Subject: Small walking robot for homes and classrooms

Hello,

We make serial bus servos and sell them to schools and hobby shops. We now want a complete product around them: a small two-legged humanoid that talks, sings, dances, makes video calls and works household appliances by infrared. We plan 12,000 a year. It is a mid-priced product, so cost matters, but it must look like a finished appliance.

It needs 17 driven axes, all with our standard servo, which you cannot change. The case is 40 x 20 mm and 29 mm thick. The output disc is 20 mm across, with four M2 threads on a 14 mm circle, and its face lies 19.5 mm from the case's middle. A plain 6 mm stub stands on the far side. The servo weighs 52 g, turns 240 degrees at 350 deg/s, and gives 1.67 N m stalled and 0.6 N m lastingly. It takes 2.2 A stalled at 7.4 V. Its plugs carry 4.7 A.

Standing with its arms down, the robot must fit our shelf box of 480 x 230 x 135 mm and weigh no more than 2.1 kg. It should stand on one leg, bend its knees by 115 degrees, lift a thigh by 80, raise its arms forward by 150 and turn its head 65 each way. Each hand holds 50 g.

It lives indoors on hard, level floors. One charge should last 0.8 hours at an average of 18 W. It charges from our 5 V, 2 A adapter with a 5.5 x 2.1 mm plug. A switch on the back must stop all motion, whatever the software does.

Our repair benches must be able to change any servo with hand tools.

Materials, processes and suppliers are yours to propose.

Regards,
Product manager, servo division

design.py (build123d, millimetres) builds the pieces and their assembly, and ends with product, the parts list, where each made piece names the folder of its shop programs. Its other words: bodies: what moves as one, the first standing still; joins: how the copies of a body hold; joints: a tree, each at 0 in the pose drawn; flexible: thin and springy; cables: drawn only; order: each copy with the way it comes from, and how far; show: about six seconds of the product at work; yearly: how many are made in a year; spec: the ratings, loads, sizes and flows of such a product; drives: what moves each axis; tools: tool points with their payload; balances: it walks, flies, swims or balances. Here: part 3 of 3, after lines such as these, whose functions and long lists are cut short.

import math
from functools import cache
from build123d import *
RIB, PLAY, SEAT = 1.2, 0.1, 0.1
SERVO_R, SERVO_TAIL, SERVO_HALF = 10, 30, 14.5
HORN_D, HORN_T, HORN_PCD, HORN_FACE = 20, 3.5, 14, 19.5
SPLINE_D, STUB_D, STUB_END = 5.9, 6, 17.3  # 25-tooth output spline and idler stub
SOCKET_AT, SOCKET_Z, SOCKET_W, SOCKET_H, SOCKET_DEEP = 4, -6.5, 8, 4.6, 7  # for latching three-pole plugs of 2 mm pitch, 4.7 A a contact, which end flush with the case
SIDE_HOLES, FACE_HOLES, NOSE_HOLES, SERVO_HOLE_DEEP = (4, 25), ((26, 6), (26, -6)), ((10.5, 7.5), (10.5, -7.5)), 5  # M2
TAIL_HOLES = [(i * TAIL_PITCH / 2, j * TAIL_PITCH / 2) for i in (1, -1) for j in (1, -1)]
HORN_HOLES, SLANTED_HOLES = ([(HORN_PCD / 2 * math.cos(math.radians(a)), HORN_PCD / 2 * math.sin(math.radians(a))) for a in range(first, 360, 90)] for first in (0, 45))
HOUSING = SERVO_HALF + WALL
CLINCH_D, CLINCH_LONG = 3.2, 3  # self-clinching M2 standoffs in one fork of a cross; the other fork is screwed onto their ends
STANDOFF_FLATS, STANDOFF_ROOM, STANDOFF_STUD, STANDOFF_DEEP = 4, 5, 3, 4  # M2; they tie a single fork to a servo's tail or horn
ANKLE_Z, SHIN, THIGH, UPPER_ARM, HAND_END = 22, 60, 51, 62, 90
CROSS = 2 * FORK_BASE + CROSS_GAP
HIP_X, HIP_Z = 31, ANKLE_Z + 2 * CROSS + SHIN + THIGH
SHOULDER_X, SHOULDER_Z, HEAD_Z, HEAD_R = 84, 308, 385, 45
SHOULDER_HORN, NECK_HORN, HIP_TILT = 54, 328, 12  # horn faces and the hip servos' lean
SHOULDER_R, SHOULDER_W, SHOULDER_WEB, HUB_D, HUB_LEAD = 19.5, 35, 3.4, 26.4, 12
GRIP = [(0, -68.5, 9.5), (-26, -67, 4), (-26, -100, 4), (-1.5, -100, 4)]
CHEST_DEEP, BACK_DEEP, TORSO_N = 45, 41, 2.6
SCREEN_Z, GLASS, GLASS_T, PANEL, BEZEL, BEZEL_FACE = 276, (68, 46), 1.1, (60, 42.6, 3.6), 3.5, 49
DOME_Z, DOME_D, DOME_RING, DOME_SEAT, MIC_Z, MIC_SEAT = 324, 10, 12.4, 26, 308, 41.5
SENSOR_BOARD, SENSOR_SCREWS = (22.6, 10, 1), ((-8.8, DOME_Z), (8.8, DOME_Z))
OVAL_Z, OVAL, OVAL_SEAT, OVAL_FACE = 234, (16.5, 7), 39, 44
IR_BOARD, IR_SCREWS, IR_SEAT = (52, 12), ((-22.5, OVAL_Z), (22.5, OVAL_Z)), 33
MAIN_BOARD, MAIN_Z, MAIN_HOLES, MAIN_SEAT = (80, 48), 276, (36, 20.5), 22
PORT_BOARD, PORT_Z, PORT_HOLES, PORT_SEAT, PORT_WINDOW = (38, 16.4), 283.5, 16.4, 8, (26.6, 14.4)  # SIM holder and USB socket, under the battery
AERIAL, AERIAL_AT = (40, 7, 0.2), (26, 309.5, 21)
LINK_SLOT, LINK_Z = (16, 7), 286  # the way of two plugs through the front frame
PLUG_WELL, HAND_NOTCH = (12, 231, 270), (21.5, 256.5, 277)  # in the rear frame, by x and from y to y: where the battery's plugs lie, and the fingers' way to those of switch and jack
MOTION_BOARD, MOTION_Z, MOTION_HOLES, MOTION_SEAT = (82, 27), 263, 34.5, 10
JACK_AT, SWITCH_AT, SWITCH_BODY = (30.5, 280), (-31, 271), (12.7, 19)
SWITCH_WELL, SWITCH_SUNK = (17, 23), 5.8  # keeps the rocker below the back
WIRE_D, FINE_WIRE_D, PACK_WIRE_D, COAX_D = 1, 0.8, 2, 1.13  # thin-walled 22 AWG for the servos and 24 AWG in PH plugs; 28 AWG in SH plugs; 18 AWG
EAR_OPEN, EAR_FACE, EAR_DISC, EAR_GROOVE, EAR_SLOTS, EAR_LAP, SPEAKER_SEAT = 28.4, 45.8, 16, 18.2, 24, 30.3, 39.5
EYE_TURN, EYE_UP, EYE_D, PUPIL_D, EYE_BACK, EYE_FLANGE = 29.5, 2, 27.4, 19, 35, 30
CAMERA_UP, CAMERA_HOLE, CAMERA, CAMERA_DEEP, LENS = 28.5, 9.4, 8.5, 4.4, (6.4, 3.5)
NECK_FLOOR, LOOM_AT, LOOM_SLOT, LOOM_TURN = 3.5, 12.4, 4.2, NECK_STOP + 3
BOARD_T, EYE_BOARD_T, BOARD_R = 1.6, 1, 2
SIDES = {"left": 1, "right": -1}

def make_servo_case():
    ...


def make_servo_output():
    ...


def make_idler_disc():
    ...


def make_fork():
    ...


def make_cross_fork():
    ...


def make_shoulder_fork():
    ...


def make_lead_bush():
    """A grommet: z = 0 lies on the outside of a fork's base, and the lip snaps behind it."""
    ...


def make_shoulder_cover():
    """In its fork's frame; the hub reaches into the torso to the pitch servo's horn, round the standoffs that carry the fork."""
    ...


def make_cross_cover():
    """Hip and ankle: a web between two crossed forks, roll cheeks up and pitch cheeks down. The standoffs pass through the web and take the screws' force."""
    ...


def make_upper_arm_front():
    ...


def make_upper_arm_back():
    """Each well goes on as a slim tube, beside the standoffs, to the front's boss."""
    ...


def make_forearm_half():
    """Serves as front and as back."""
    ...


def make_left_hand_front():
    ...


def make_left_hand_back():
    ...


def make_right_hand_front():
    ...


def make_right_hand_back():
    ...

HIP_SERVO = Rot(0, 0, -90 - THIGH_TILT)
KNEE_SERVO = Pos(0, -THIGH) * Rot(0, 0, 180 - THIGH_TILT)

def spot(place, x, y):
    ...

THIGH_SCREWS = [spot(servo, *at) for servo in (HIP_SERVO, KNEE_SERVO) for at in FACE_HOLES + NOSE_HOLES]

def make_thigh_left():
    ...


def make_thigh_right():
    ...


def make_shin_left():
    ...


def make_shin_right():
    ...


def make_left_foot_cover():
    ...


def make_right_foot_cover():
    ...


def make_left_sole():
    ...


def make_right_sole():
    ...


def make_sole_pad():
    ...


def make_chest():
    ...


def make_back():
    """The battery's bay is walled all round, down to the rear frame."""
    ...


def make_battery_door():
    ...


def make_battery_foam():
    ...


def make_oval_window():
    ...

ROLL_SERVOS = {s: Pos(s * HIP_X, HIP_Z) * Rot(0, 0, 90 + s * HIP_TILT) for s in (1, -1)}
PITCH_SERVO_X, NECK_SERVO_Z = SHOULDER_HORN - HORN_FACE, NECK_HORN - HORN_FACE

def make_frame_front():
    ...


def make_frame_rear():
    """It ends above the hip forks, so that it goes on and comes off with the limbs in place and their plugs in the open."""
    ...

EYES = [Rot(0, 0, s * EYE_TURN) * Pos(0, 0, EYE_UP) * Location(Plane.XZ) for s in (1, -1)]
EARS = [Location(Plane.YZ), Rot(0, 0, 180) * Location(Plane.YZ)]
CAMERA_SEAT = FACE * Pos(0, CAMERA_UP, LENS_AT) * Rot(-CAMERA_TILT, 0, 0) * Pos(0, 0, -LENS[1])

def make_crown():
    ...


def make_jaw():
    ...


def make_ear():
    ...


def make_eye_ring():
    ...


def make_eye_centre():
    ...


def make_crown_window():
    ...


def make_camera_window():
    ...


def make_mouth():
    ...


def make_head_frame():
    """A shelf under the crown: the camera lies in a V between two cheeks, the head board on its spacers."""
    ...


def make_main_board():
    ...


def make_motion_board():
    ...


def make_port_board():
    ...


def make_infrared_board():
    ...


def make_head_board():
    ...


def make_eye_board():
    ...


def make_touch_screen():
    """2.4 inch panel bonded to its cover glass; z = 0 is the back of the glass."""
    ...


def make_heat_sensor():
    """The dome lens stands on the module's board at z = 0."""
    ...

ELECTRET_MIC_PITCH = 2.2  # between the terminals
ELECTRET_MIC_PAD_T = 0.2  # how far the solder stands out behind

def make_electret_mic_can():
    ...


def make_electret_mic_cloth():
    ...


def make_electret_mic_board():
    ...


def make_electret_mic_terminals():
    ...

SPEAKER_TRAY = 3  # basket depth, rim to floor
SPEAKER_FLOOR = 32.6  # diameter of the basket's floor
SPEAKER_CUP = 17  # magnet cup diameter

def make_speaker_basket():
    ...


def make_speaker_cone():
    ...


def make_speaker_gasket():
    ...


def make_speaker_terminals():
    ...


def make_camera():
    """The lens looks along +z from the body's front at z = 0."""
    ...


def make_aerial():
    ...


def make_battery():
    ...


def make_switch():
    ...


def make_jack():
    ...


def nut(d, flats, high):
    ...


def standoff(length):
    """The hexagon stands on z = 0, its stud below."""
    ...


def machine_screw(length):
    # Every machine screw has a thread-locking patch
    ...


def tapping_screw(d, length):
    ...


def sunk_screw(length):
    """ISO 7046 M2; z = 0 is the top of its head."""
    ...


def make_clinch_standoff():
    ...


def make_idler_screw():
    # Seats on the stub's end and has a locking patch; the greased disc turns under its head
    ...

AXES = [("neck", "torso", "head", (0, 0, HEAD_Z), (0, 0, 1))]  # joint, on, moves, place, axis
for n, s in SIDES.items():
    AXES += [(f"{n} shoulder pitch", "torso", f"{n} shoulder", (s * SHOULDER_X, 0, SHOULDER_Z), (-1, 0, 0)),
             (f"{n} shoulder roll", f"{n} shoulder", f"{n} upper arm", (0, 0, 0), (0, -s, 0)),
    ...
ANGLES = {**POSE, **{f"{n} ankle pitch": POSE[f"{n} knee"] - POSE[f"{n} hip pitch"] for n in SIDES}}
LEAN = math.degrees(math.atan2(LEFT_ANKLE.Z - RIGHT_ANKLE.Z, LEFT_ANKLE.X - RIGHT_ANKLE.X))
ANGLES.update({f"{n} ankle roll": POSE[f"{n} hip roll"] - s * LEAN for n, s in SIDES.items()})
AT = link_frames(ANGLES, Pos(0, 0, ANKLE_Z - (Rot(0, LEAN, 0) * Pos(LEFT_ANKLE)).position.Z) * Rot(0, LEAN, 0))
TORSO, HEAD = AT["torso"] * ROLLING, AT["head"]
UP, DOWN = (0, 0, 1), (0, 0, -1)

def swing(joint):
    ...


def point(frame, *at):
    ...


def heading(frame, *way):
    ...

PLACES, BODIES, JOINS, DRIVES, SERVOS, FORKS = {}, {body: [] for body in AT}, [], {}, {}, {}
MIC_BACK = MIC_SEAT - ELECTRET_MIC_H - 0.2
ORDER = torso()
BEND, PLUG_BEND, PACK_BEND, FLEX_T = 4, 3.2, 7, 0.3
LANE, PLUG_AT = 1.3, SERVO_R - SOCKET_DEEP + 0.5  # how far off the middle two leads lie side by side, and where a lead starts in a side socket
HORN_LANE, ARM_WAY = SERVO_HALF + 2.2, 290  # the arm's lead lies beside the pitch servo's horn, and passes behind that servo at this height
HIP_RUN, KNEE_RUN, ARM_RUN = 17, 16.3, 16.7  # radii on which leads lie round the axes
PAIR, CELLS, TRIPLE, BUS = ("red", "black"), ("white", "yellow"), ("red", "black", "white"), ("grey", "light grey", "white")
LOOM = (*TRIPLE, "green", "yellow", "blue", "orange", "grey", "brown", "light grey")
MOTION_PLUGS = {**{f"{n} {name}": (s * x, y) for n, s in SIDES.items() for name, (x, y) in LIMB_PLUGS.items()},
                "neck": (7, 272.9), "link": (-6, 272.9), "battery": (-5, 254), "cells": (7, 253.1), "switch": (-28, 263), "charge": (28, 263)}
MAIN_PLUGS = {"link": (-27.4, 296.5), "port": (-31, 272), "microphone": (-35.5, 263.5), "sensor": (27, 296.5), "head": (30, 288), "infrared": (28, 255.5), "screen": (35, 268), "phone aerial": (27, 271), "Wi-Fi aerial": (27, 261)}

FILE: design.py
HEAD_PLUGS = {"loom": (0, 6), "left eye": (9, -12), "right eye": (-9, -12), "left ear": (16, -1), "right ear": (-16, -1), "camera": (0, -5)}
BATTERY_PLUG, CELL_PLUG = (6, 250, -13), (-2.5, 252, -13)  # the middles of the in-line pairs, XT30 of 10 x 22 x 5 and PH of 6 x 13 x 5, when tucked in
PORT_PLUG, IR_PADS, EYE_PADS = (3, 286), (-13, 2.5), (0, -5)  # the last two: where leads are soldered in, on their boards


def mark(body, frame, at, way):
    return [body, point(frame, *at), heading(frame, *way)]


def backward(marks):
    return [[body, at, -way] for body, at, way in marks[::-1]]


def routed(body, frame, corners, bend=BEND):
    """A lead along straight runs, with rounded corners."""
    corners = [Vector(*c) for c in corners]
    runs = [b - a for a, b in zip(corners, corners[1:])]
    marks = [mark(body, frame, corners[0], runs[0])]
    for corner, a, b in zip(corners[1:], runs, runs[1:]):
        cut = bend * math.tan(math.radians(a.get_angle(b)) / 2)
        marks += [mark(body, frame, corner - a.normalized() * cut, a), mark(body, frame, corner + b.normalized() * cut, b)]
    marks.append(mark(body, frame, corners[-1], runs[-1]))
    return [m for m, before in zip(marks, [None, *marks]) if not before or (m[1] - before[1]).dot(m[2]) > 0.3]


def tail_plug(joint, z=0):
    body, place = SERVOS[joint]
    return [mark(body, place, (SERVO_TAIL - SOCKET_DEEP + 0.5, 0, z), (1, 0, 0)), mark(body, place, (SERVO_TAIL, 0, z), (1, 0, 0))]


def laid(body, joint, side, run, corners, wrap=math.tau, bend=BEND):
    """A lead laid round a servo, run from its axis. Corners: along its side and on round its nose, across, and outward."""
    marks = []
    for _, at, way in routed(body, Location(), corners, bend):
        curved = min(max(at.X, 0), wrap * run)
        frame = SERVOS[joint][1] * Rot(0, 0, side * math.degrees(curved / run)) * Pos(curved - at.X, 0)
        marks.append(mark(body, frame, (0, side * (run + at.Z), at.Y), (-way.X * (1 + at.Z / run * (at.X > 0)), side * way.Z, way.Y)))
    return marks


def winding(joint, side, run):
    """How far round the nose a fork's base stands, and how far the joint's range takes it back and on."""
    body, place = SERVOS[joint]
    _, on, moves, _, axis = next(row for row in AXES if row[0] == joint)
    base = heading(place.inverse() * FORKS[joint][1], 1, 0, 0)
    sense = side * heading(AT[moves], *axis).dot(heading(place, *UP)) * (1 if body == on else -1)
    return run * (math.atan2(side * base.Y, base.X) % math.tau - math.pi / 2), *sorted(run * math.radians(sense * end) for end in swing(joint))


def wound(start, end, z):
    """Corners that keep a lead on its circle between two places."""
    steps = int(abs(end - start) // (2 * BEND))
    return [(start + (end - start) * k / steps, z, 0) for k in range(1, steps)]


def out_of_the_side(run):
    return [(-SOCKET_AT, SOCKET_Z, PLUG_AT - run), (-SOCKET_AT, SOCKET_Z, 0)]


def on_the_fork(joint, marks, last):
    return marks[:-last] + [[FORKS[joint][0], at, way] for _, at, way in marks[-last:]]


def round_the_nose(joint, side, run, start, beside=0):
    """From the corners of start round a servo's housing, through a loop of slack under the fork's base, and out through the eye, so far beside its middle."""
    eye, _, slack = winding(joint, side, run)
    eye, way, (begin, lane, _) = eye - side * beside, math.copysign(1, beside), start[-1]
    if eye < 4 * BEND:  # with the fork close to the socket the loop rolls on past the eye
        turn, depth = eye + max(2 * BEND, slack / 2 - BEND), 2 * BEND
    else:
        turn, depth = eye - 2 * BEND, way * max(2 * BEND + abs(beside), slack / 2 + BEND)
    loop = [(turn, lane, 0), (turn, depth, 0), (eye, depth, 0), (eye, beside, 0), (eye, beside, BEND)]
    return on_the_fork(joint, laid(SERVOS[joint][0], joint, side, run, [*start, *wound(begin, turn, lane), *loop]), 4)


def arm_lead(joint, side, onward, aside=0):
    """Straight out of its plug, then flat against the housing's wall as far as the nose, back in a rolling loop of slack, and through the fork's base or so far aside of its middle."""
    (body, place), (fork_body, fork), (eye, back, _) = SERVOS[joint], FORKS[joint], winding(joint, side, ARM_RUN)
    eye, inside, leaves, outside = eye + ARM_RUN * math.asin(aside / ARM_RUN), SERVO_R + PLUG_BEND - ARM_RUN, ARM_RUN * math.radians(68), ARM_RUN * math.radians(108)
    turn, up = max(outside + BEND + 2 - back / 2, eye + 2 * BEND), SOCKET_Z + PLUG_BEND
    lane, depth = up + BEND, up + 3 * BEND
    housed = laid(body, joint, side, ARM_RUN, [(-SOCKET_AT, SOCKET_Z, PLUG_AT - ARM_RUN), (-SOCKET_AT, SOCKET_Z, inside), (-SOCKET_AT, up, inside)], bend=PLUG_BEND)
    housed += laid(body, joint, side, ARM_RUN, [(0, lane, inside), (leaves / 2, lane, inside), (leaves, lane, inside), (outside, lane, 0), (outside + 2, lane, 0)], bend=2 * BEND)
    fixed = [(outside + 2, lane, 0), *wound(outside, turn, lane), (turn, lane, 0), (turn, lane + BEND, 0)]
    loop = [(turn, lane + BEND, 0), (turn, depth, 0), *wound(turn, eye, depth), (eye, depth, 0), (eye, BEND, 0)]
    marks, out = housed + laid(body, joint, side, ARM_RUN, fixed, math.pi)[1:] + laid(fork_body, joint, side, ARM_RUN, loop, math.pi)[1:], heading(fork, 1, 0, 0)
    return lead([*marks, [fork_body, marks[-1][1] + (marks[-1][2] + out) * BEND, out], *backward(onward)], flat=(heading(place, 1, 0, 0), len(housed)))


def round_the_horn(n, s):
    """Round the pitch servo's horn, where it winds and unwinds, and along the hub."""
    pitch, slot = f"{n} shoulder pitch", HUB_LEAD * math.radians(ANGLES[f"{n} shoulder pitch"] + 90)
    return on_the_fork(pitch, laid("torso", pitch, -s, HUB_LEAD, [(-BEND, HORN_LANE, 0), (0, HORN_LANE, 0), *wound(0, slot, HORN_LANE), (slot, HORN_LANE, 0), (slot, HORN_LANE + BEND, 0)]), 2)


def lead(marks, colours=BUS, d=WIRE_D, flat=(None, 0)):
    """The cores of a lead, bundled along one way. flat: the direction in which they lie in a row at first, and for how many marks."""
    spread = d / 2 / math.sin(math.pi / len(colours)) if len(colours) > 1 else 0
    across, wires = flat[0] or marks[0][2].cross(Vector(3, 5, 8)).normalized(), [{"d": d, "finish": f"{colour} plastic", "through": []} for colour in colours]
    for count, ((_, _, before), (body, at, way)) in enumerate(zip([marks[0], *marks], marks)):
        across -= (before + way) * (across.dot(way) / (1 + before.dot(way)))
        for k, wire in enumerate(wires):
            turn = k * math.tau / len(wires)
            aside = across * (d * (1 - k)) if count < flat[1] else (across * math.cos(turn) + way.cross(across) * math.sin(turn)) * spread
            wire["through"].append([body, list(at + aside), list(way)])
    return wires


def from_plug(name, *corners, bend=BEND, start=3):
    return routed("torso", TORSO, [(*MOTION_PLUGS[name], start), *corners], bend)


def from_main(name, rise, *corners):
    return routed("torso", TORSO, [(*MAIN_PLUGS[name], MAIN_SEAT + 4), (*MAIN_PLUGS[name], rise), *corners])


def through_the_hip(n, s, name, z, start, beside):
    """From the motion board down the inner side of the roll servo, through both forks and round the pitch servo to the corners of start."""
    (x, y), roll, (u, v) = MOTION_PLUGS[f"{n} {name}"], 14.4, spot(ROLL_SERVOS[s], SERVO_TAIL + 5, s * (SERVO_R + 2.4))
    down = from_plug(f"{n} {name}", (x, y, z), (u + s * (z < -5), v + 6, z), (u, v, -beside), (*spot(ROLL_SERVOS[s], SERVO_TAIL - 2, s * (SERVO_R + 2.4)), -beside))
    return down + round_the_nose(f"{n} hip roll", s, roll, [(-20, -beside, SERVO_R + 2.4 - roll), (-12, -beside, SERVO_R + 2.4 - roll), (-2, -beside, 0)], -beside) + backward(round_the_nose(f"{n} hip pitch", 1, HIP_RUN, start, beside))


def servo_leads(n, s):
    """No plug feeds more than two servos."""
    x, y = MOTION_PLUGS[f"{n} shoulder"]
    out = lead(from_plug(f"{n} shoulder", (x, y, -2.5), (x, y + 14, 0), (x, SHOULDER_Z - SERVO_TAIL + SOCKET_DEEP - 0.5, 0)))
    (x, y), side, behind = MOTION_PLUGS[f"{n} arm"], s * (PITCH_SERVO_X + HORN_LANE), -(SERVO_R + SERVO_HALF) / 2
    way = [(x, y, -4), (x + s * 4, y - 1, behind), (x + s * 4, ARM_WAY, behind), (side, ARM_WAY, behind), (side, ARM_WAY, HUB_LEAD), (side, ARM_WAY + 8, HUB_LEAD)]
    out += arm_lead(f"{n} shoulder roll", -s, from_plug(f"{n} arm", *way) + round_the_horn(n, s), HUB_LEAD)
    out += arm_lead(f"{n} elbow", -s, tail_plug(f"{n} shoulder roll"))
    x, y = MOTION_PLUGS[f"{n} hip"]
    out += lead(from_plug(f"{n} hip", (x, y, -10), (x + s * 8, y + 2, -10), (x + s * 8, y + 2, -2), *[(*spot(ROLL_SERVOS[s], SERVO_TAIL + k, 0), -2) for k in (3, 0.5 - SOCKET_DEEP)]))
    out += lead(through_the_hip(n, s, "thigh", -3.5, [*out_of_the_side(HIP_RUN), (2, SOCKET_Z, 0), (12, -LANE, 0)], -LANE))
    between, knee = -SERVO_R - 3.2, SERVOS[f"{n} knee"]
    x = point(KNEE_SERVO.inverse() * HIP_SERVO, SERVO_TAIL, 0).X
    out += lead(tail_plug(f"{n} hip pitch", -2)[:1] + routed(*knee, [(x, between - BEND, -2), (x, between, -2), (SOCKET_AT, between, SOCKET_Z), (SOCKET_AT, -PLUG_AT, SOCKET_Z)]))
    inside = SERVO_R + 1.4 - HIP_RUN
    behind_hip = through_the_hip(n, s, "shin", -7, [(-20, LANE, inside), (-SOCKET_AT - 5, LANE, inside), (-1, LANE, 0)], LANE)
    x = point(KNEE_SERVO.inverse() * HIP_SERVO, 0, SERVO_R + 1.4).X
    out += lead(behind_hip + round_the_nose(f"{n} knee", -1, KNEE_RUN, [(-x, 0, 5), (-x, -LANE, 0), (0, -LANE, 0)]) + backward(tail_plug(f"{n} ankle pitch")))
    return out + lead(round_the_nose(f"{n} ankle pitch", -1, HIP_RUN, out_of_the_side(HIP_RUN)) + backward(round_the_nose(f"{n} ankle roll", s, 14.4, out_of_the_side(14.4))))


def back_leads():
    """Two tails of 85 are soldered to the motion board and reach 35 beyond the back. The pack's own leads of 40 are plugged to them out there, and all is tucked in under the pack."""
    (x, y), (u, v, w), board, (_, low, high) = MOTION_PLUGS["battery"], BATTERY_PLUG, MOTION_SEAT - BOARD_T, PLUG_WELL
    low, high, aside = low + 1, high - 2, u - 2 * PACK_BEND
    tail, own = [(aside, y, -3.5), (aside, high, -3.5), (u, high, -3.5), (u, v, -3.5), (u - 1, low, 8), (u, low, w)], [(u, high, w), (aside, high, w), (aside, 245, -9), (aside, 243, -HOUSING)]
    out = lead(from_plug("battery", *tail, *own, bend=PACK_BEND, start=board), PAIR, PACK_WIRE_D)
    (x, y), (u, v, w) = MOTION_PLUGS["cells"], CELL_PLUG
    tail = [(x, y, 1.5), (x, 265, 1.5), (x - 2 * BEND, 265, 1.5), (x - 2 * BEND, 245, 1.5), (-5, low, 9), (-5, low, w), (u, 241, w)]
    own = [(u, v + 10.5, w), (u, v + 10.5, w + 2 * BEND), (-1, 235, w + 2 * BEND), (-1, 235, -HOUSING)]
    out += lead(from_plug("cells", *tail, *own, start=board), CELLS)
    x, y = MOTION_PLUGS["charge"]
    out += lead(from_plug("charge", (x, y, -22), (43, y, -22), (43, 312, -21), (34, 312, -21), (34, 296, -23), (JACK_AT[0], JACK_AT[1], -23), (*JACK_AT, 13 - BACK_DEEP)), PAIR[::-1])
    (x, y), (u, v), tab = MOTION_PLUGS["switch"], SWITCH_AT, SWITCH_SUNK + 15 - BACK_DEEP
    for s, colour in zip((1, -1), PAIR):
        z = tab - 2.5 + 0.6 * s
        out += lead(routed("torso", TORSO, [(x, y + s, 3), (x, y + s, -8), (x, y + 0.6 * s - 4, -14), (x, y + 0.6 * s - 4, z), (-44, y + 0.6 * s - 4, z), (-44, 312, z), (-35, 312, z), (-41, 284, z), (-41, v + 3.5 * s, tab + s), (u - 2.4, v + 3.5 * s, tab + s)]), [colour])
    return out


def chest_leads():
    x, y = MOTION_PLUGS["neck"]
    height = NECK_SERVO_Z + SOCKET_Z
    out = lead(from_plug("neck", (x, y, -1.5), (14.6, y + 11, -1.5), (14.6, height, -SOCKET_AT), (PLUG_AT, height, -SOCKET_AT)))
    (x, y), under, over = MOTION_PLUGS["link"], (HOUSING + MAIN_SEAT) / 2, MAIN_Z + MAIN_BOARD[1] / 2 + 5
    out += lead(from_plug("link", (x, y, -1.5), (-4, LINK_Z, -1.5), (-4, LINK_Z, under), (-16, over, under), (-16, over, 35), (*MAIN_PLUGS["link"], 35), (*MAIN_PLUGS["link"], MAIN_SEAT + 6)), LOOM[:4])
    out += lead(from_main("port", 32, (-14, 284, 30), (-9, over, 30), (-9, over, under), (*PORT_PLUG, under), (*PORT_PLUG, BOARD_T + 2.4 - PORT_SEAT)), LOOM, FINE_WIRE_D)
    for name, s in (("phone aerial", 1), ("Wi-Fi aerial", -1)):
        (u, v), (x, y, z) = MAIN_PLUGS[name], AERIAL_AT
        out += lead(routed("torso", TORSO, [(u, v, 25.5), (u - 4, v + 3, 27.3), (19.5 + s, v + 10, 27.3), (19.5 + s, 297, 27.3), *[(-20, 297, 27.3)] * (s < 0), (s * 21, y + 2, 29), (s * x, y + 1.4, z + 1)]), ["grey"], COAX_D)
    u, v = MAIN_PLUGS["screen"]
    out += lead(routed("torso", TORSO, [(u - 3, v, 25), (u + 4, v, 25), (u + 2, v, 31), (-26, v - 4, 34), (-26, v - 4, 40), (22, v - 4, 40), (22, v - 4, BEZEL_FACE - GLASS_T - PLAY - PANEL[2])], 2), ["orange"], FLEX_T)
    out += lead(from_main("sensor", 37, (27, 276, 38), (10, 276, 39), (10, 296, 37), (9, 313, 30), (9, 315, 20), (0, DOME_Z - 1, 20), (0, DOME_Z - 1, DOME_SEAT - SENSOR_BOARD[2])), TRIPLE, FINE_WIRE_D)
    pad = IR_PADS[0], OVAL_Z + IR_PADS[1]
    out += lead(from_main("infrared", 31, (16, 257, 31), (16, 274, 30), (-18, 274, 30), (-18, 250, 30), (-17, 242, 26), (*pad, 26), (*pad, IR_SEAT - BOARD_T)), TRIPLE, FINE_WIRE_D)
    u, v = MAIN_PLUGS["microphone"]
    for s, colour in zip((-1, 1), PAIR):
        pad = s * ELECTRET_MIC_PITCH / 2
        way = [(u + s / 2, v, 26), (u + s / 2, v, 33), (-27 + s / 2, 294, 38.5), (-17 + s / 2, 294, 39), (-17 + s / 2, 274, 39), (pad - 6, 274, 39), (pad - 4, 298, 35), (pad, MIC_Z, 34), (pad, MIC_Z, MIC_BACK - ELECTRET_MIC_PAD_T)]
        out += lead(routed("torso", TORSO, way), [colour], FINE_WIRE_D)
    return out


def head_leads():
    x, y = HEAD_PLUGS["loom"]
    loom = from_main("head", 33, (14, 292, 33), (2, 301, 31), (1, 313, 25), (0, 316.5, LOOM_AT), (0, NECK_HORN + 8, LOOM_AT))
    out = lead(loom + routed("head", HEAD, [(-5, -3, -34), (-5, -3, 0), (-5, 20, 0), (x, 20, -24), (x, y, -24), (x, y, 11)]), LOOM[:8], FINE_WIRE_D)
    for n, s in SIDES.items():
        x, y = HEAD_PLUGS[f"{n} eye"]
        eye = [point(EYES[s < 0], *EYE_PADS, z) for z in (EYE_BACK - 9, EYE_BACK - EYE_BOARD_T)]
        out += lead(routed("head", HEAD, [(x, y, 11), (x, y, -29), (eye[0].X, eye[0].Y, -29), *eye]), PAIR, FINE_WIRE_D)
        x, y = HEAD_PLUGS[f"{n} ear"]
        for k, colour in zip((1, -1), PAIR):
            pad = point(EARS[s < 0], k * s * SPEAKER_CUP / 10, -(SPEAKER_FLOOR + SPEAKER_CUP) / 4, SPEAKER_SEAT - SPEAKER_TRAY - 1.3)
            out += lead(routed("head", HEAD, [(x + k / 2, y, 11), (x + k / 2, y, -28), (x + k / 2, y + 14, -28), (s * 24 + k / 2, y + 14, pad.Z), (s * 24 + k / 2, pad.Y, pad.Z), pad]), [colour], FINE_WIRE_D)
    (x, y), tail = HEAD_PLUGS["camera"], [point(CAMERA_SEAT, 0, 2, -CAMERA_DEEP - z) for z in (8, 0)]
    return out + lead(routed("head", HEAD, [(x, y, 15), (x, y, 11), (x, 14, 11), (x, 14, tail[0].Z), *tail], 3), ["orange"], FLEX_T)


# ---------------------------------------------------------------- show


def pose(seconds, across, rise, neck=0, **arms):
    """A step of the dance.  Arms: (left, right) angles from hanging."""
    hips, ankles = point(AT["torso"], 0, 0, HIP_Z), {n: AT[f"{n} foot"].position for n in SIDES}
    lean, sideways = LEAN * (1 - 2 * across), across * (sum(ankle.X for ankle in ankles.values()) - 2 * hips.X)
    torso, angles = Pos(hips + Vector(sideways, 0, rise)) * Rot(0, lean, 0), {"neck": neck}
    for k, (n, s) in enumerate(SIDES.items()):
        ankle = point(torso.inverse(), *ankles[n]) - Vector(s * HIP_X, 0)
        roll, drop = math.atan2(s * ankle.X, -ankle.Z), math.hypot(ankle.X, ankle.Z) - 2 * CROSS
        knee = math.acos((drop**2 + ankle.Y**2 - THIGH**2 - SHIN**2) / (2 * THIGH * SHIN))
        hip = math.atan2(-ankle.Y, drop) + math.atan2(SHIN * math.sin(knee), THIGH + SHIN * math.cos(knee))
        legs = {"hip roll": roll, "hip pitch": hip, "knee": knee, "ankle pitch": knee - hip, "ankle roll": roll - s * math.radians(lean)}
        angles.update({**{f"{n} {joint}": math.degrees(angle) for joint, angle in legs.items()}, **{f"{n} {joint.replace('_', ' ')}": both[k] for joint, both in arms.items()}})
    return {"move": {joint: round(angle - ANGLES[joint], 1) for joint, angle in angles.items()}, "seconds": seconds}


def copies(piece, shape):
    return [place * shape for place in PLACES[piece]]


if __name__ == "__main__":
    assembly = Compound(children=[
        *copies("Frame front", make_frame_front()),  # Frame front
        *copies("Frame rear", make_frame_rear()),  # Frame rear
        *copies("Chest", make_chest()),  # Chest
        *copies("Back", make_back()),  # Back
        *copies("Battery door", make_battery_door()),  # Battery door
        *copies("Battery foam", make_battery_foam()),  # Battery foam
        *copies("Oval window", make_oval_window()),  # Oval window
        *copies("Crown", make_crown()),  # Crown
        *copies("Jaw", make_jaw()),  # Jaw
        *copies("Ear", make_ear()),  # Ear
        *copies("Eye ring", make_eye_ring()),  # Eye ring
        *copies("Eye centre", make_eye_centre()),  # Eye centre
        *copies("Crown window", make_crown_window()),  # Crown window
        *copies("Camera window", make_camera_window()),  # Camera window
        *copies("Mouth", make_mouth()),  # Mouth
        *copies("Head frame", make_head_frame()),  # Head frame
        *copies("Fork", make_fork()),  # Fork
        *copies("Cross fork", make_cross_fork()),  # Cross fork
        *copies("Shoulder fork", make_shoulder_fork()),  # Shoulder fork
        *copies("Idler disc", make_idler_disc()),  # Idler disc
        *copies("Lead bush", make_lead_bush()),  # Lead bush
        *copies("Shoulder cover", make_shoulder_cover()),  # Shoulder cover
        *copies("Upper arm front", make_upper_arm_front()),  # Upper arm front
        *copies("Upper arm back", make_upper_arm_back()),  # Upper arm back
        *copies("Forearm half", make_forearm_half()),  # Forearm half
        *copies("Left hand front", make_left_hand_front()),  # Left hand front
        *copies("Left hand back", make_left_hand_back()),  # Left hand back
        *copies("Right hand front", make_right_hand_front()),  # Right hand front
        *copies("Right hand back", make_right_hand_back()),  # Right hand back
        *copies("Cross cover", make_cross_cover()),  # Cross cover
        *copies("Thigh left", make_thigh_left()),  # Thigh left
        *copies("Thigh right", make_thigh_right()),  # Thigh right
        *copies("Shin left", make_shin_left()),  # Shin left
        *copies("Shin right", make_shin_right()),  # Shin right
        *copies("Left foot cover", make_left_foot_cover()),  # Left foot cover
        *copies("Right foot cover", make_right_foot_cover()),  # Right foot cover
        *copies("Left sole", make_left_sole()),  # Left sole
        *copies("Right sole", make_right_sole()),  # Right sole
        *copies("Sole pad", make_sole_pad()),  # Sole pad
        *copies("Main board", make_main_board()),  # Main board
        *copies("Motion board", make_motion_board()),  # Motion board
        *copies("Port board", make_port_board()),  # Port board
        *copies("Infrared board", make_infrared_board()),  # Infrared board
        *copies("Head board", make_head_board()),  # Head board
        *copies("Eye board", make_eye_board()),  # Eye board
        *copies("Servo case", make_servo_case()),  # Servo case
        *copies("Servo output", make_servo_output()),  # Servo output
        *copies("Touch screen", make_touch_screen()),  # Touch screen
        *copies("Heat sensor", make_heat_sensor()),  # Heat sensor
        *copies("Microphone can", make_electret_mic_can()),  # Microphone can
        *copies("Microphone cloth", make_electret_mic_cloth()),  # Microphone cloth
        *copies("Microphone board", make_electret_mic_board()),  # Microphone board
        *copies("Microphone terminals", make_electret_mic_terminals()),  # Microphone terminals
        *copies("Loudspeaker basket", make_speaker_basket()),  # Loudspeaker basket
        *copies("Loudspeaker cone", make_speaker_cone()),  # Loudspeaker cone
        *copies("Loudspeaker gasket", make_speaker_gasket()),  # Loudspeaker gasket
        *copies("Loudspeaker terminals", make_speaker_terminals()),  # Loudspeaker terminals
        *copies("Camera", make_camera()),  # Camera
        *copies("Aerial", make_aerial()),  # Aerial
        *copies("Battery", make_battery()),  # Battery
        *copies("Switch", make_switch()),  # Switch
        *copies("Charge jack", make_jack()),  # Charge jack
        *copies("Jack nut", nut(8, 13, 4)),  # Jack nut
        *copies("Standoff M2x10", standoff(10)),  # Standoff M2x10
        *copies("Standoff M2x12", standoff(12)),  # Standoff M2x12
        *copies("Clinch standoff", make_clinch_standoff()),  # Clinch standoff
        *copies("Countersunk screw M2x4", sunk_screw(4)),  # Countersunk screw M2x4
        *copies("Countersunk screw M2x5", sunk_screw(5)),  # Countersunk screw M2x5
        *copies("Idler screw", make_idler_screw()),  # Idler screw
        *copies("Screw M2x5", machine_screw(5)),  # Screw M2x5
        *copies("Screw M2x6", machine_screw(6)),  # Screw M2x6
        *copies("Tapping screw 2.2x6.5", tapping_screw(2.2, 6.5)),  # Tapping screw 2.2x6.5
        *copies("Tapping screw 2.2x9.5", tapping_screw(2.2, 9.5)),  # Tapping screw 2.2x9.5
        *copies("Tapping screw 2.2x19", tapping_screw(2.2, 19)),  # Tapping screw 2.2x19
        *copies("Tapping screw 2.9x9.5", tapping_screw(2.9, 9.5)),  # Tapping screw 2.9x9.5
    ])


def made(folder, finish, material="ABS"):
    return {"folder": folder, "material": material, "finish": finish}

def tapped(d, pitch, mouth, way, deep):
    return {"male": False, "d": d, "pitch": pitch, "from": list(mouth), "to": list(Vector(*mouth) + Vector(*way) * deep)}


def bought_standoff(length, grams):
    threads = [tapped(2, 0.4, (0, 0, length), DOWN, STANDOFF_DEEP), {**tapped(2, 0.4, (0, 0, 0), DOWN, STANDOFF_STUD), "male": True}]
    return {"bought": f"hexagon standoff M2 x {length}, male and female, 4 across flats", "material": "brass", "finish": "brass", "grams": grams, "threads": threads}


def bought_sunk_screw(length, grams):
    return {"bought": f"countersunk screw ISO 7046 M2x{length}, cross recess", "material": "steel", "finish": "blackened steel", "grams": grams, "threads": [{**tapped(2, 0.4, (0, 0, -1.2), DOWN, length - 1.2), "male": True}]}


WHITE, RED, DARK = "#f4f4f2 plastic", "#b81c2c plastic", "#16161a plastic"
SERVO = "serial bus servo 40 x 20 x 39, 7.4 V, 2.2 A at stall, 1.67 N m, 240 deg, metal gears, ball bearing, three 4.7 A sockets, with aluminium horn"
MICROPHONE, LOUDSPEAKER = "electret microphone capsule 6 x 2.2, solder pads, -42 dB", "small loudspeaker 40 x 5.5, 8 ohm, 1 W"
SERVO_THREADS = [tapped(2.5, 0.45, (0, 0, -STUB_END), UP, 6.5)]
SERVO_THREADS += [tapped(2, 0.4, (*at, s * SERVO_HALF), (0, 0, -s), SERVO_HOLE_DEEP) for at in FACE_HOLES + NOSE_HOLES for s in (1, -1)]
SERVO_THREADS += [tapped(2, 0.4, (SERVO_TAIL, *at), (-1, 0, 0), SERVO_HOLE_DEEP) for at in TAIL_HOLES]
SERVO_THREADS += [tapped(2, 0.4, (x, s * SERVO_R, 0), (0, -s, 0), SERVO_HOLE_DEEP) for x in SIDE_HOLES for s in (1, -1)]

product = {
    "name": "Humanoid robot",
    "yearly": 12000,
    "balances": True,
    "pieces": {
        "Frame front": made("frame_front", DARK, "PC-ABS"),
        "Frame rear": made("frame_rear", DARK, "PC-ABS"),
        "Chest": made("chest", WHITE),
        "Back": made("back", WHITE),
        "Battery door": made("battery_door", WHITE),
        "Battery foam": made("battery_foam", "black", "foam"),
        "Oval window": made("oval_window", DARK, "PC"),
        "Crown": made("crown", RED),
        "Jaw": made("jaw", WHITE),
        "Ear": made("ear", WHITE),
        "Eye ring": made("eye_ring", "#f3dc9a plastic", "PC"),
        "Eye centre": made("eye_centre", DARK, "PC"),
        "Crown window": made("crown_window", "#3a3038 plastic", "PC"),
        "Camera window": made("camera_window", "clear", "PC"),
        "Mouth": made("mouth", DARK),
        "Head frame": made("head_frame", DARK),
        "Fork": made("fork", "aluminium", "aluminium 5052-H32"),
        "Cross fork": made("cross_fork", "aluminium", "aluminium 5052-H32"),
        "Shoulder fork": made("shoulder_fork", "aluminium", "aluminium 5052-H32"),
        "Idler disc": made("idler_disc", "aluminium", "aluminium A380"),
        "Lead bush": made("lead_bush", "black rubber", "TPE"),
        "Shoulder cover": made("shoulder_cover", RED, "PC-ABS"),
        "Upper arm front": made("upper_arm_front", WHITE),
        "Upper arm back": made("upper_arm_back", WHITE),
        "Forearm half": made("forearm_half", WHITE),
        "Left hand front": made("left_hand_front", WHITE),
        "Left hand back": made("left_hand_back", WHITE),
        "Right hand front": made("right_hand_front", WHITE),
        "Right hand back": made("right_hand_back", WHITE),
        "Cross cover": made("cross_cover", RED, "PC-ABS"),
        "Thigh left": made("thigh_left", WHITE),
        "Thigh right": made("thigh_right", WHITE),
        "Shin left": made("shin_left", RED, "PC-ABS"),
        "Shin right": made("shin_right", RED, "PC-ABS"),
        "Left foot cover": made("left_foot_cover", WHITE),
        "Right foot cover": made("right_foot_cover", WHITE),
        "Left sole": made("left_sole", RED),
        "Right sole": made("right_sole", RED),
        "Sole pad": made("sole_pad", "black plastic", "PET"),
        "Main board": made("main_board", "green", "FR4"),
        "Motion board": made("motion_board", "green", "FR4"),
        "Port board": made("port_board", "green", "FR4"),
        "Infrared board": made("infrared_board", "green", "FR4"),
        "Head board": made("head_board", "green", "FR4"),
        "Eye board": made("eye_board", "white", "FR4"),
        "Servo case": {"bought": SERVO, "material": "PA6-GF30", "finish": "#2c2c30 plastic", "grams": 47, "threads": SERVO_THREADS},
        "Servo output": {"bought": SERVO, "material": "aluminium", "finish": "aluminium", "grams": 5, "threads": [tapped(2, 0.4, (*at, HORN_FACE), DOWN, HORN_T) for at in HORN_HOLES]},
        "Touch screen": {"bought": "2.4 inch TFT touch screen, 320 x 240, with cover glass, 3.3 V 0.3 W", "material": "glass", "finish": "#0c0c10 plastic", "grams": 22},
        "Heat sensor": {"bought": "pyroelectric sensor module with 10 mm dome lens, 3.3 V", "material": "HDPE", "finish": "#d4d4d4 plastic", "grams": 1.5},
        "Microphone can": {"bought": MICROPHONE, "material": "aluminium", "finish": "aluminium", "grams": 0.132},
        "Microphone cloth": {"bought": MICROPHONE, "material": "polyester cloth", "finish": "black", "grams": 0.001},
        "Microphone board": {"bought": MICROPHONE, "material": "glass epoxy board", "finish": "green", "grams": 0.066},
        "Microphone terminals": {"bought": MICROPHONE, "material": "tinned copper", "finish": "tin", "grams": 0.004},
        "Loudspeaker basket": {"bought": LOUDSPEAKER, "material": "zinc steel", "finish": "zinc steel", "grams": 10.3},
        "Loudspeaker cone": {"bought": LOUDSPEAKER, "material": "paper or polyester film", "finish": "black", "grams": 0.32, "flexible": True},
        "Loudspeaker gasket": {"bought": LOUDSPEAKER, "material": "grey board", "finish": "grey", "grams": 0.18},
        "Loudspeaker terminals": {"bought": LOUDSPEAKER, "material": "epoxy board with solder pads", "finish": "green", "grams": 0.074},
        "Camera": {"bought": "USB camera module 2 MP, 8.5 x 8.5, with flex, 3.3 to 5 V, 0.2 W", "material": "PC", "finish": "black plastic", "grams": 0.6},
        "Aerial": {"bought": "self-adhesive film aerial 40 x 7, 824 to 2500 MHz, with 1.13 coaxial lead and U.FL plug", "material": "polyimide", "finish": "black plastic", "grams": 0.1},
        "Battery": {"bought": "lithium polymer pack 2S, 7.4 V, 2200 mAh, 15C, in a fibre-board sleeve, with protection board, XT30 plug, and a plug for its middle tap and thermistor", "material": "aluminium", "finish": "blue plastic", "grams": 95},
        "Switch": {"bought": "SWITCH rocker", "finish": "black plastic"},
        "Charge jack": {"bought": "JACK 5.5x2.1"},
        "Jack nut": {"bought": "ISO4035 M8x1"},
        "Standoff M2x10": bought_standoff(10, 1.1),
        "Standoff M2x12": bought_standoff(12, 1.35),
        "Clinch standoff": {"bought": "miniature self-clinching standoff M2 x 3, through thread, for a hole of 3.2 at 3 from the edge", "material": "steel", "finish": "zinc steel", "grams": 0.13, "threads": [tapped(2, 0.4, (0, 0, CLINCH_LONG), DOWN, CLINCH_LONG)]},
        "Countersunk screw M2x4": bought_sunk_screw(4, 0.12),
        "Countersunk screw M2x5": bought_sunk_screw(5, 0.14),
        "Idler screw": {"bought": "washer-head screw M2.5x5, cross recess", "material": "steel", "finish": "zinc steel", "grams": 0.7, "threads": [{"male": True, "d": 2.5, "pitch": 0.45, "from": [0, 0, 0], "to": [0, 0, -5]}]},
        "Screw M2x5": {"bought": "ISO7045 M2x5", "finish": "blackened steel"},
        "Screw M2x6": {"bought": "ISO7045 M2x6", "finish": "zinc steel"},
        "Tapping screw 2.2x6.5": {"bought": "TAPPING 2.2x6.5", "finish": "blackened steel"},
        "Tapping screw 2.2x9.5": {"bought": "TAPPING 2.2x9.5", "finish": "blackened steel"},
        "Tapping screw 2.2x19": {"bought": "TAPPING 2.2x19", "finish": "blackened steel"},
        "Tapping screw 2.9x9.5": {"bought": "TAPPING 2.9x9.5", "finish": "blackened steel"},
    },
    "bodies": BODIES,
    "joins": JOINS,
    # Each range is the joint's own; the controller also keeps the hands off the head and the legs off each other
    "joints": [{"name": joint, "type": "hinge", "on": on, "moves": moves, "at": list(AT[moves].position), "axis": list(heading(AT[moves], *axis)), "range": swing(joint)} for joint, on, moves, _, axis in AXES],
    "drives": [{"joint": joint, "by": DRIVES[joint], "rated": 0.6, "peak": 1.67, "speed": 350} for joint, *_ in AXES],
    "tools": [{"on": f"{n.title()} hand front-1", "at": list(point(AT[f"{n} forearm"], 0, 0, GRIP[0][1])), "payload_kg": 0.05} for n in SIDES],
    # Rails. Battery, 7.4 V, 33 A: pack -> its lead, in-line XT30 (15 A, 30 A briefly) and the board's tail (18 AWG) -> 15 A fuse on the motion board.
    # Charging, 5 V, 2 A: jack -> lead with a five-pole plug, three poles empty, unlike those of switch, servos and link -> 3 A resettable fuse and diode -> two-cell charger, which balances the cells, reads the thermistor, ends the charge and shuts out up to 20 V.
    # Servo rail, 7.4 V: 3 A dancing; a servo takes 0.8 A at its rated torque and 2.2 A stalled. Shunt -> transistor, which the controller turns off above 14 A, and the rear switch at any time (the stop). No brakes, no fan.
    #   Each servo has its own bridge and potentiometer. Eleven three-wire leads (plus, ground, data; 22 AWG, 4.7 A plugs) feed two servos at most, 4.4 A stalled, each through a resettable fuse that holds 2 A and opens from 4 A:
    #   on each side hip roll; hip pitch -> knee; ankle pitch -> ankle roll; shoulder pitch; shoulder roll -> elbow; and the neck.
    # Logic, 7.4 V, 1.5 A: resettable fuse -> rear switch -> 3.3 V regulator for the controller and the bus; the same fuse -> holding transistor -> link lead and that regulator.
    #   Switched off, the servos are dead at once, and the controller holds the link until the phone has shut down. It keeps the link off for 2 s before each start.
    # Phone rail, 3.8 V, 2 A: link lead -> converter on the main board -> phone module with its two aerials, port lead (SIM, USB), screen flex, microphone, heat sensor and infrared leads,
    #   and the head loom (0.7 A) -> head board -> camera flex, eye boards and loudspeakers.
    "cables": [wire for n, s in SIDES.items() for wire in servo_leads(n, s)] + back_leads() + chest_leads() + head_leads(),
    "order": ORDER,  # each lead is threaded and plugged in before the shell over its socket is closed; these steps are not listed
    "show": [pose(0.7, 0.22, 12, -20, shoulder_pitch=(110, 110), shoulder_roll=(60, 60), elbow=(-50, -50)),
             pose(0.7, 0.5, 30, 0, shoulder_pitch=(10, 10), shoulder_roll=(25, 25), elbow=(-10, -10)),
             {"light": True, "seconds": 0.3},
             pose(0.7, 0.75, 16, 30, shoulder_pitch=(85, 85), shoulder_roll=(20, 20), elbow=(-60, -60)),
             pose(0.7, 0.92, 4, 60, shoulder_pitch=(158, 158), shoulder_roll=(114, 86), elbow=(-34, -76)),
             pose(0.7, 0.72, 10, 30, shoulder_pitch=(85, 85), shoulder_roll=(120, 120), elbow=(10, 10)),
             pose(0.7, 0.5, 4, 0, shoulder_pitch=(10, 10), shoulder_roll=(120, 120), elbow=(50, 50)),
             pose(0.7, 0.24, 8, -30, shoulder_pitch=(85, 85), shoulder_roll=(100, 100), elbow=(-10, -10)),
             {"move": {joint: 0 for joint in ANGLES}, "seconds": 0.8}],
    "spec": {"grams": 2000, "volts": 7.4, "watts": 18, "run_hours": 0.8},
}
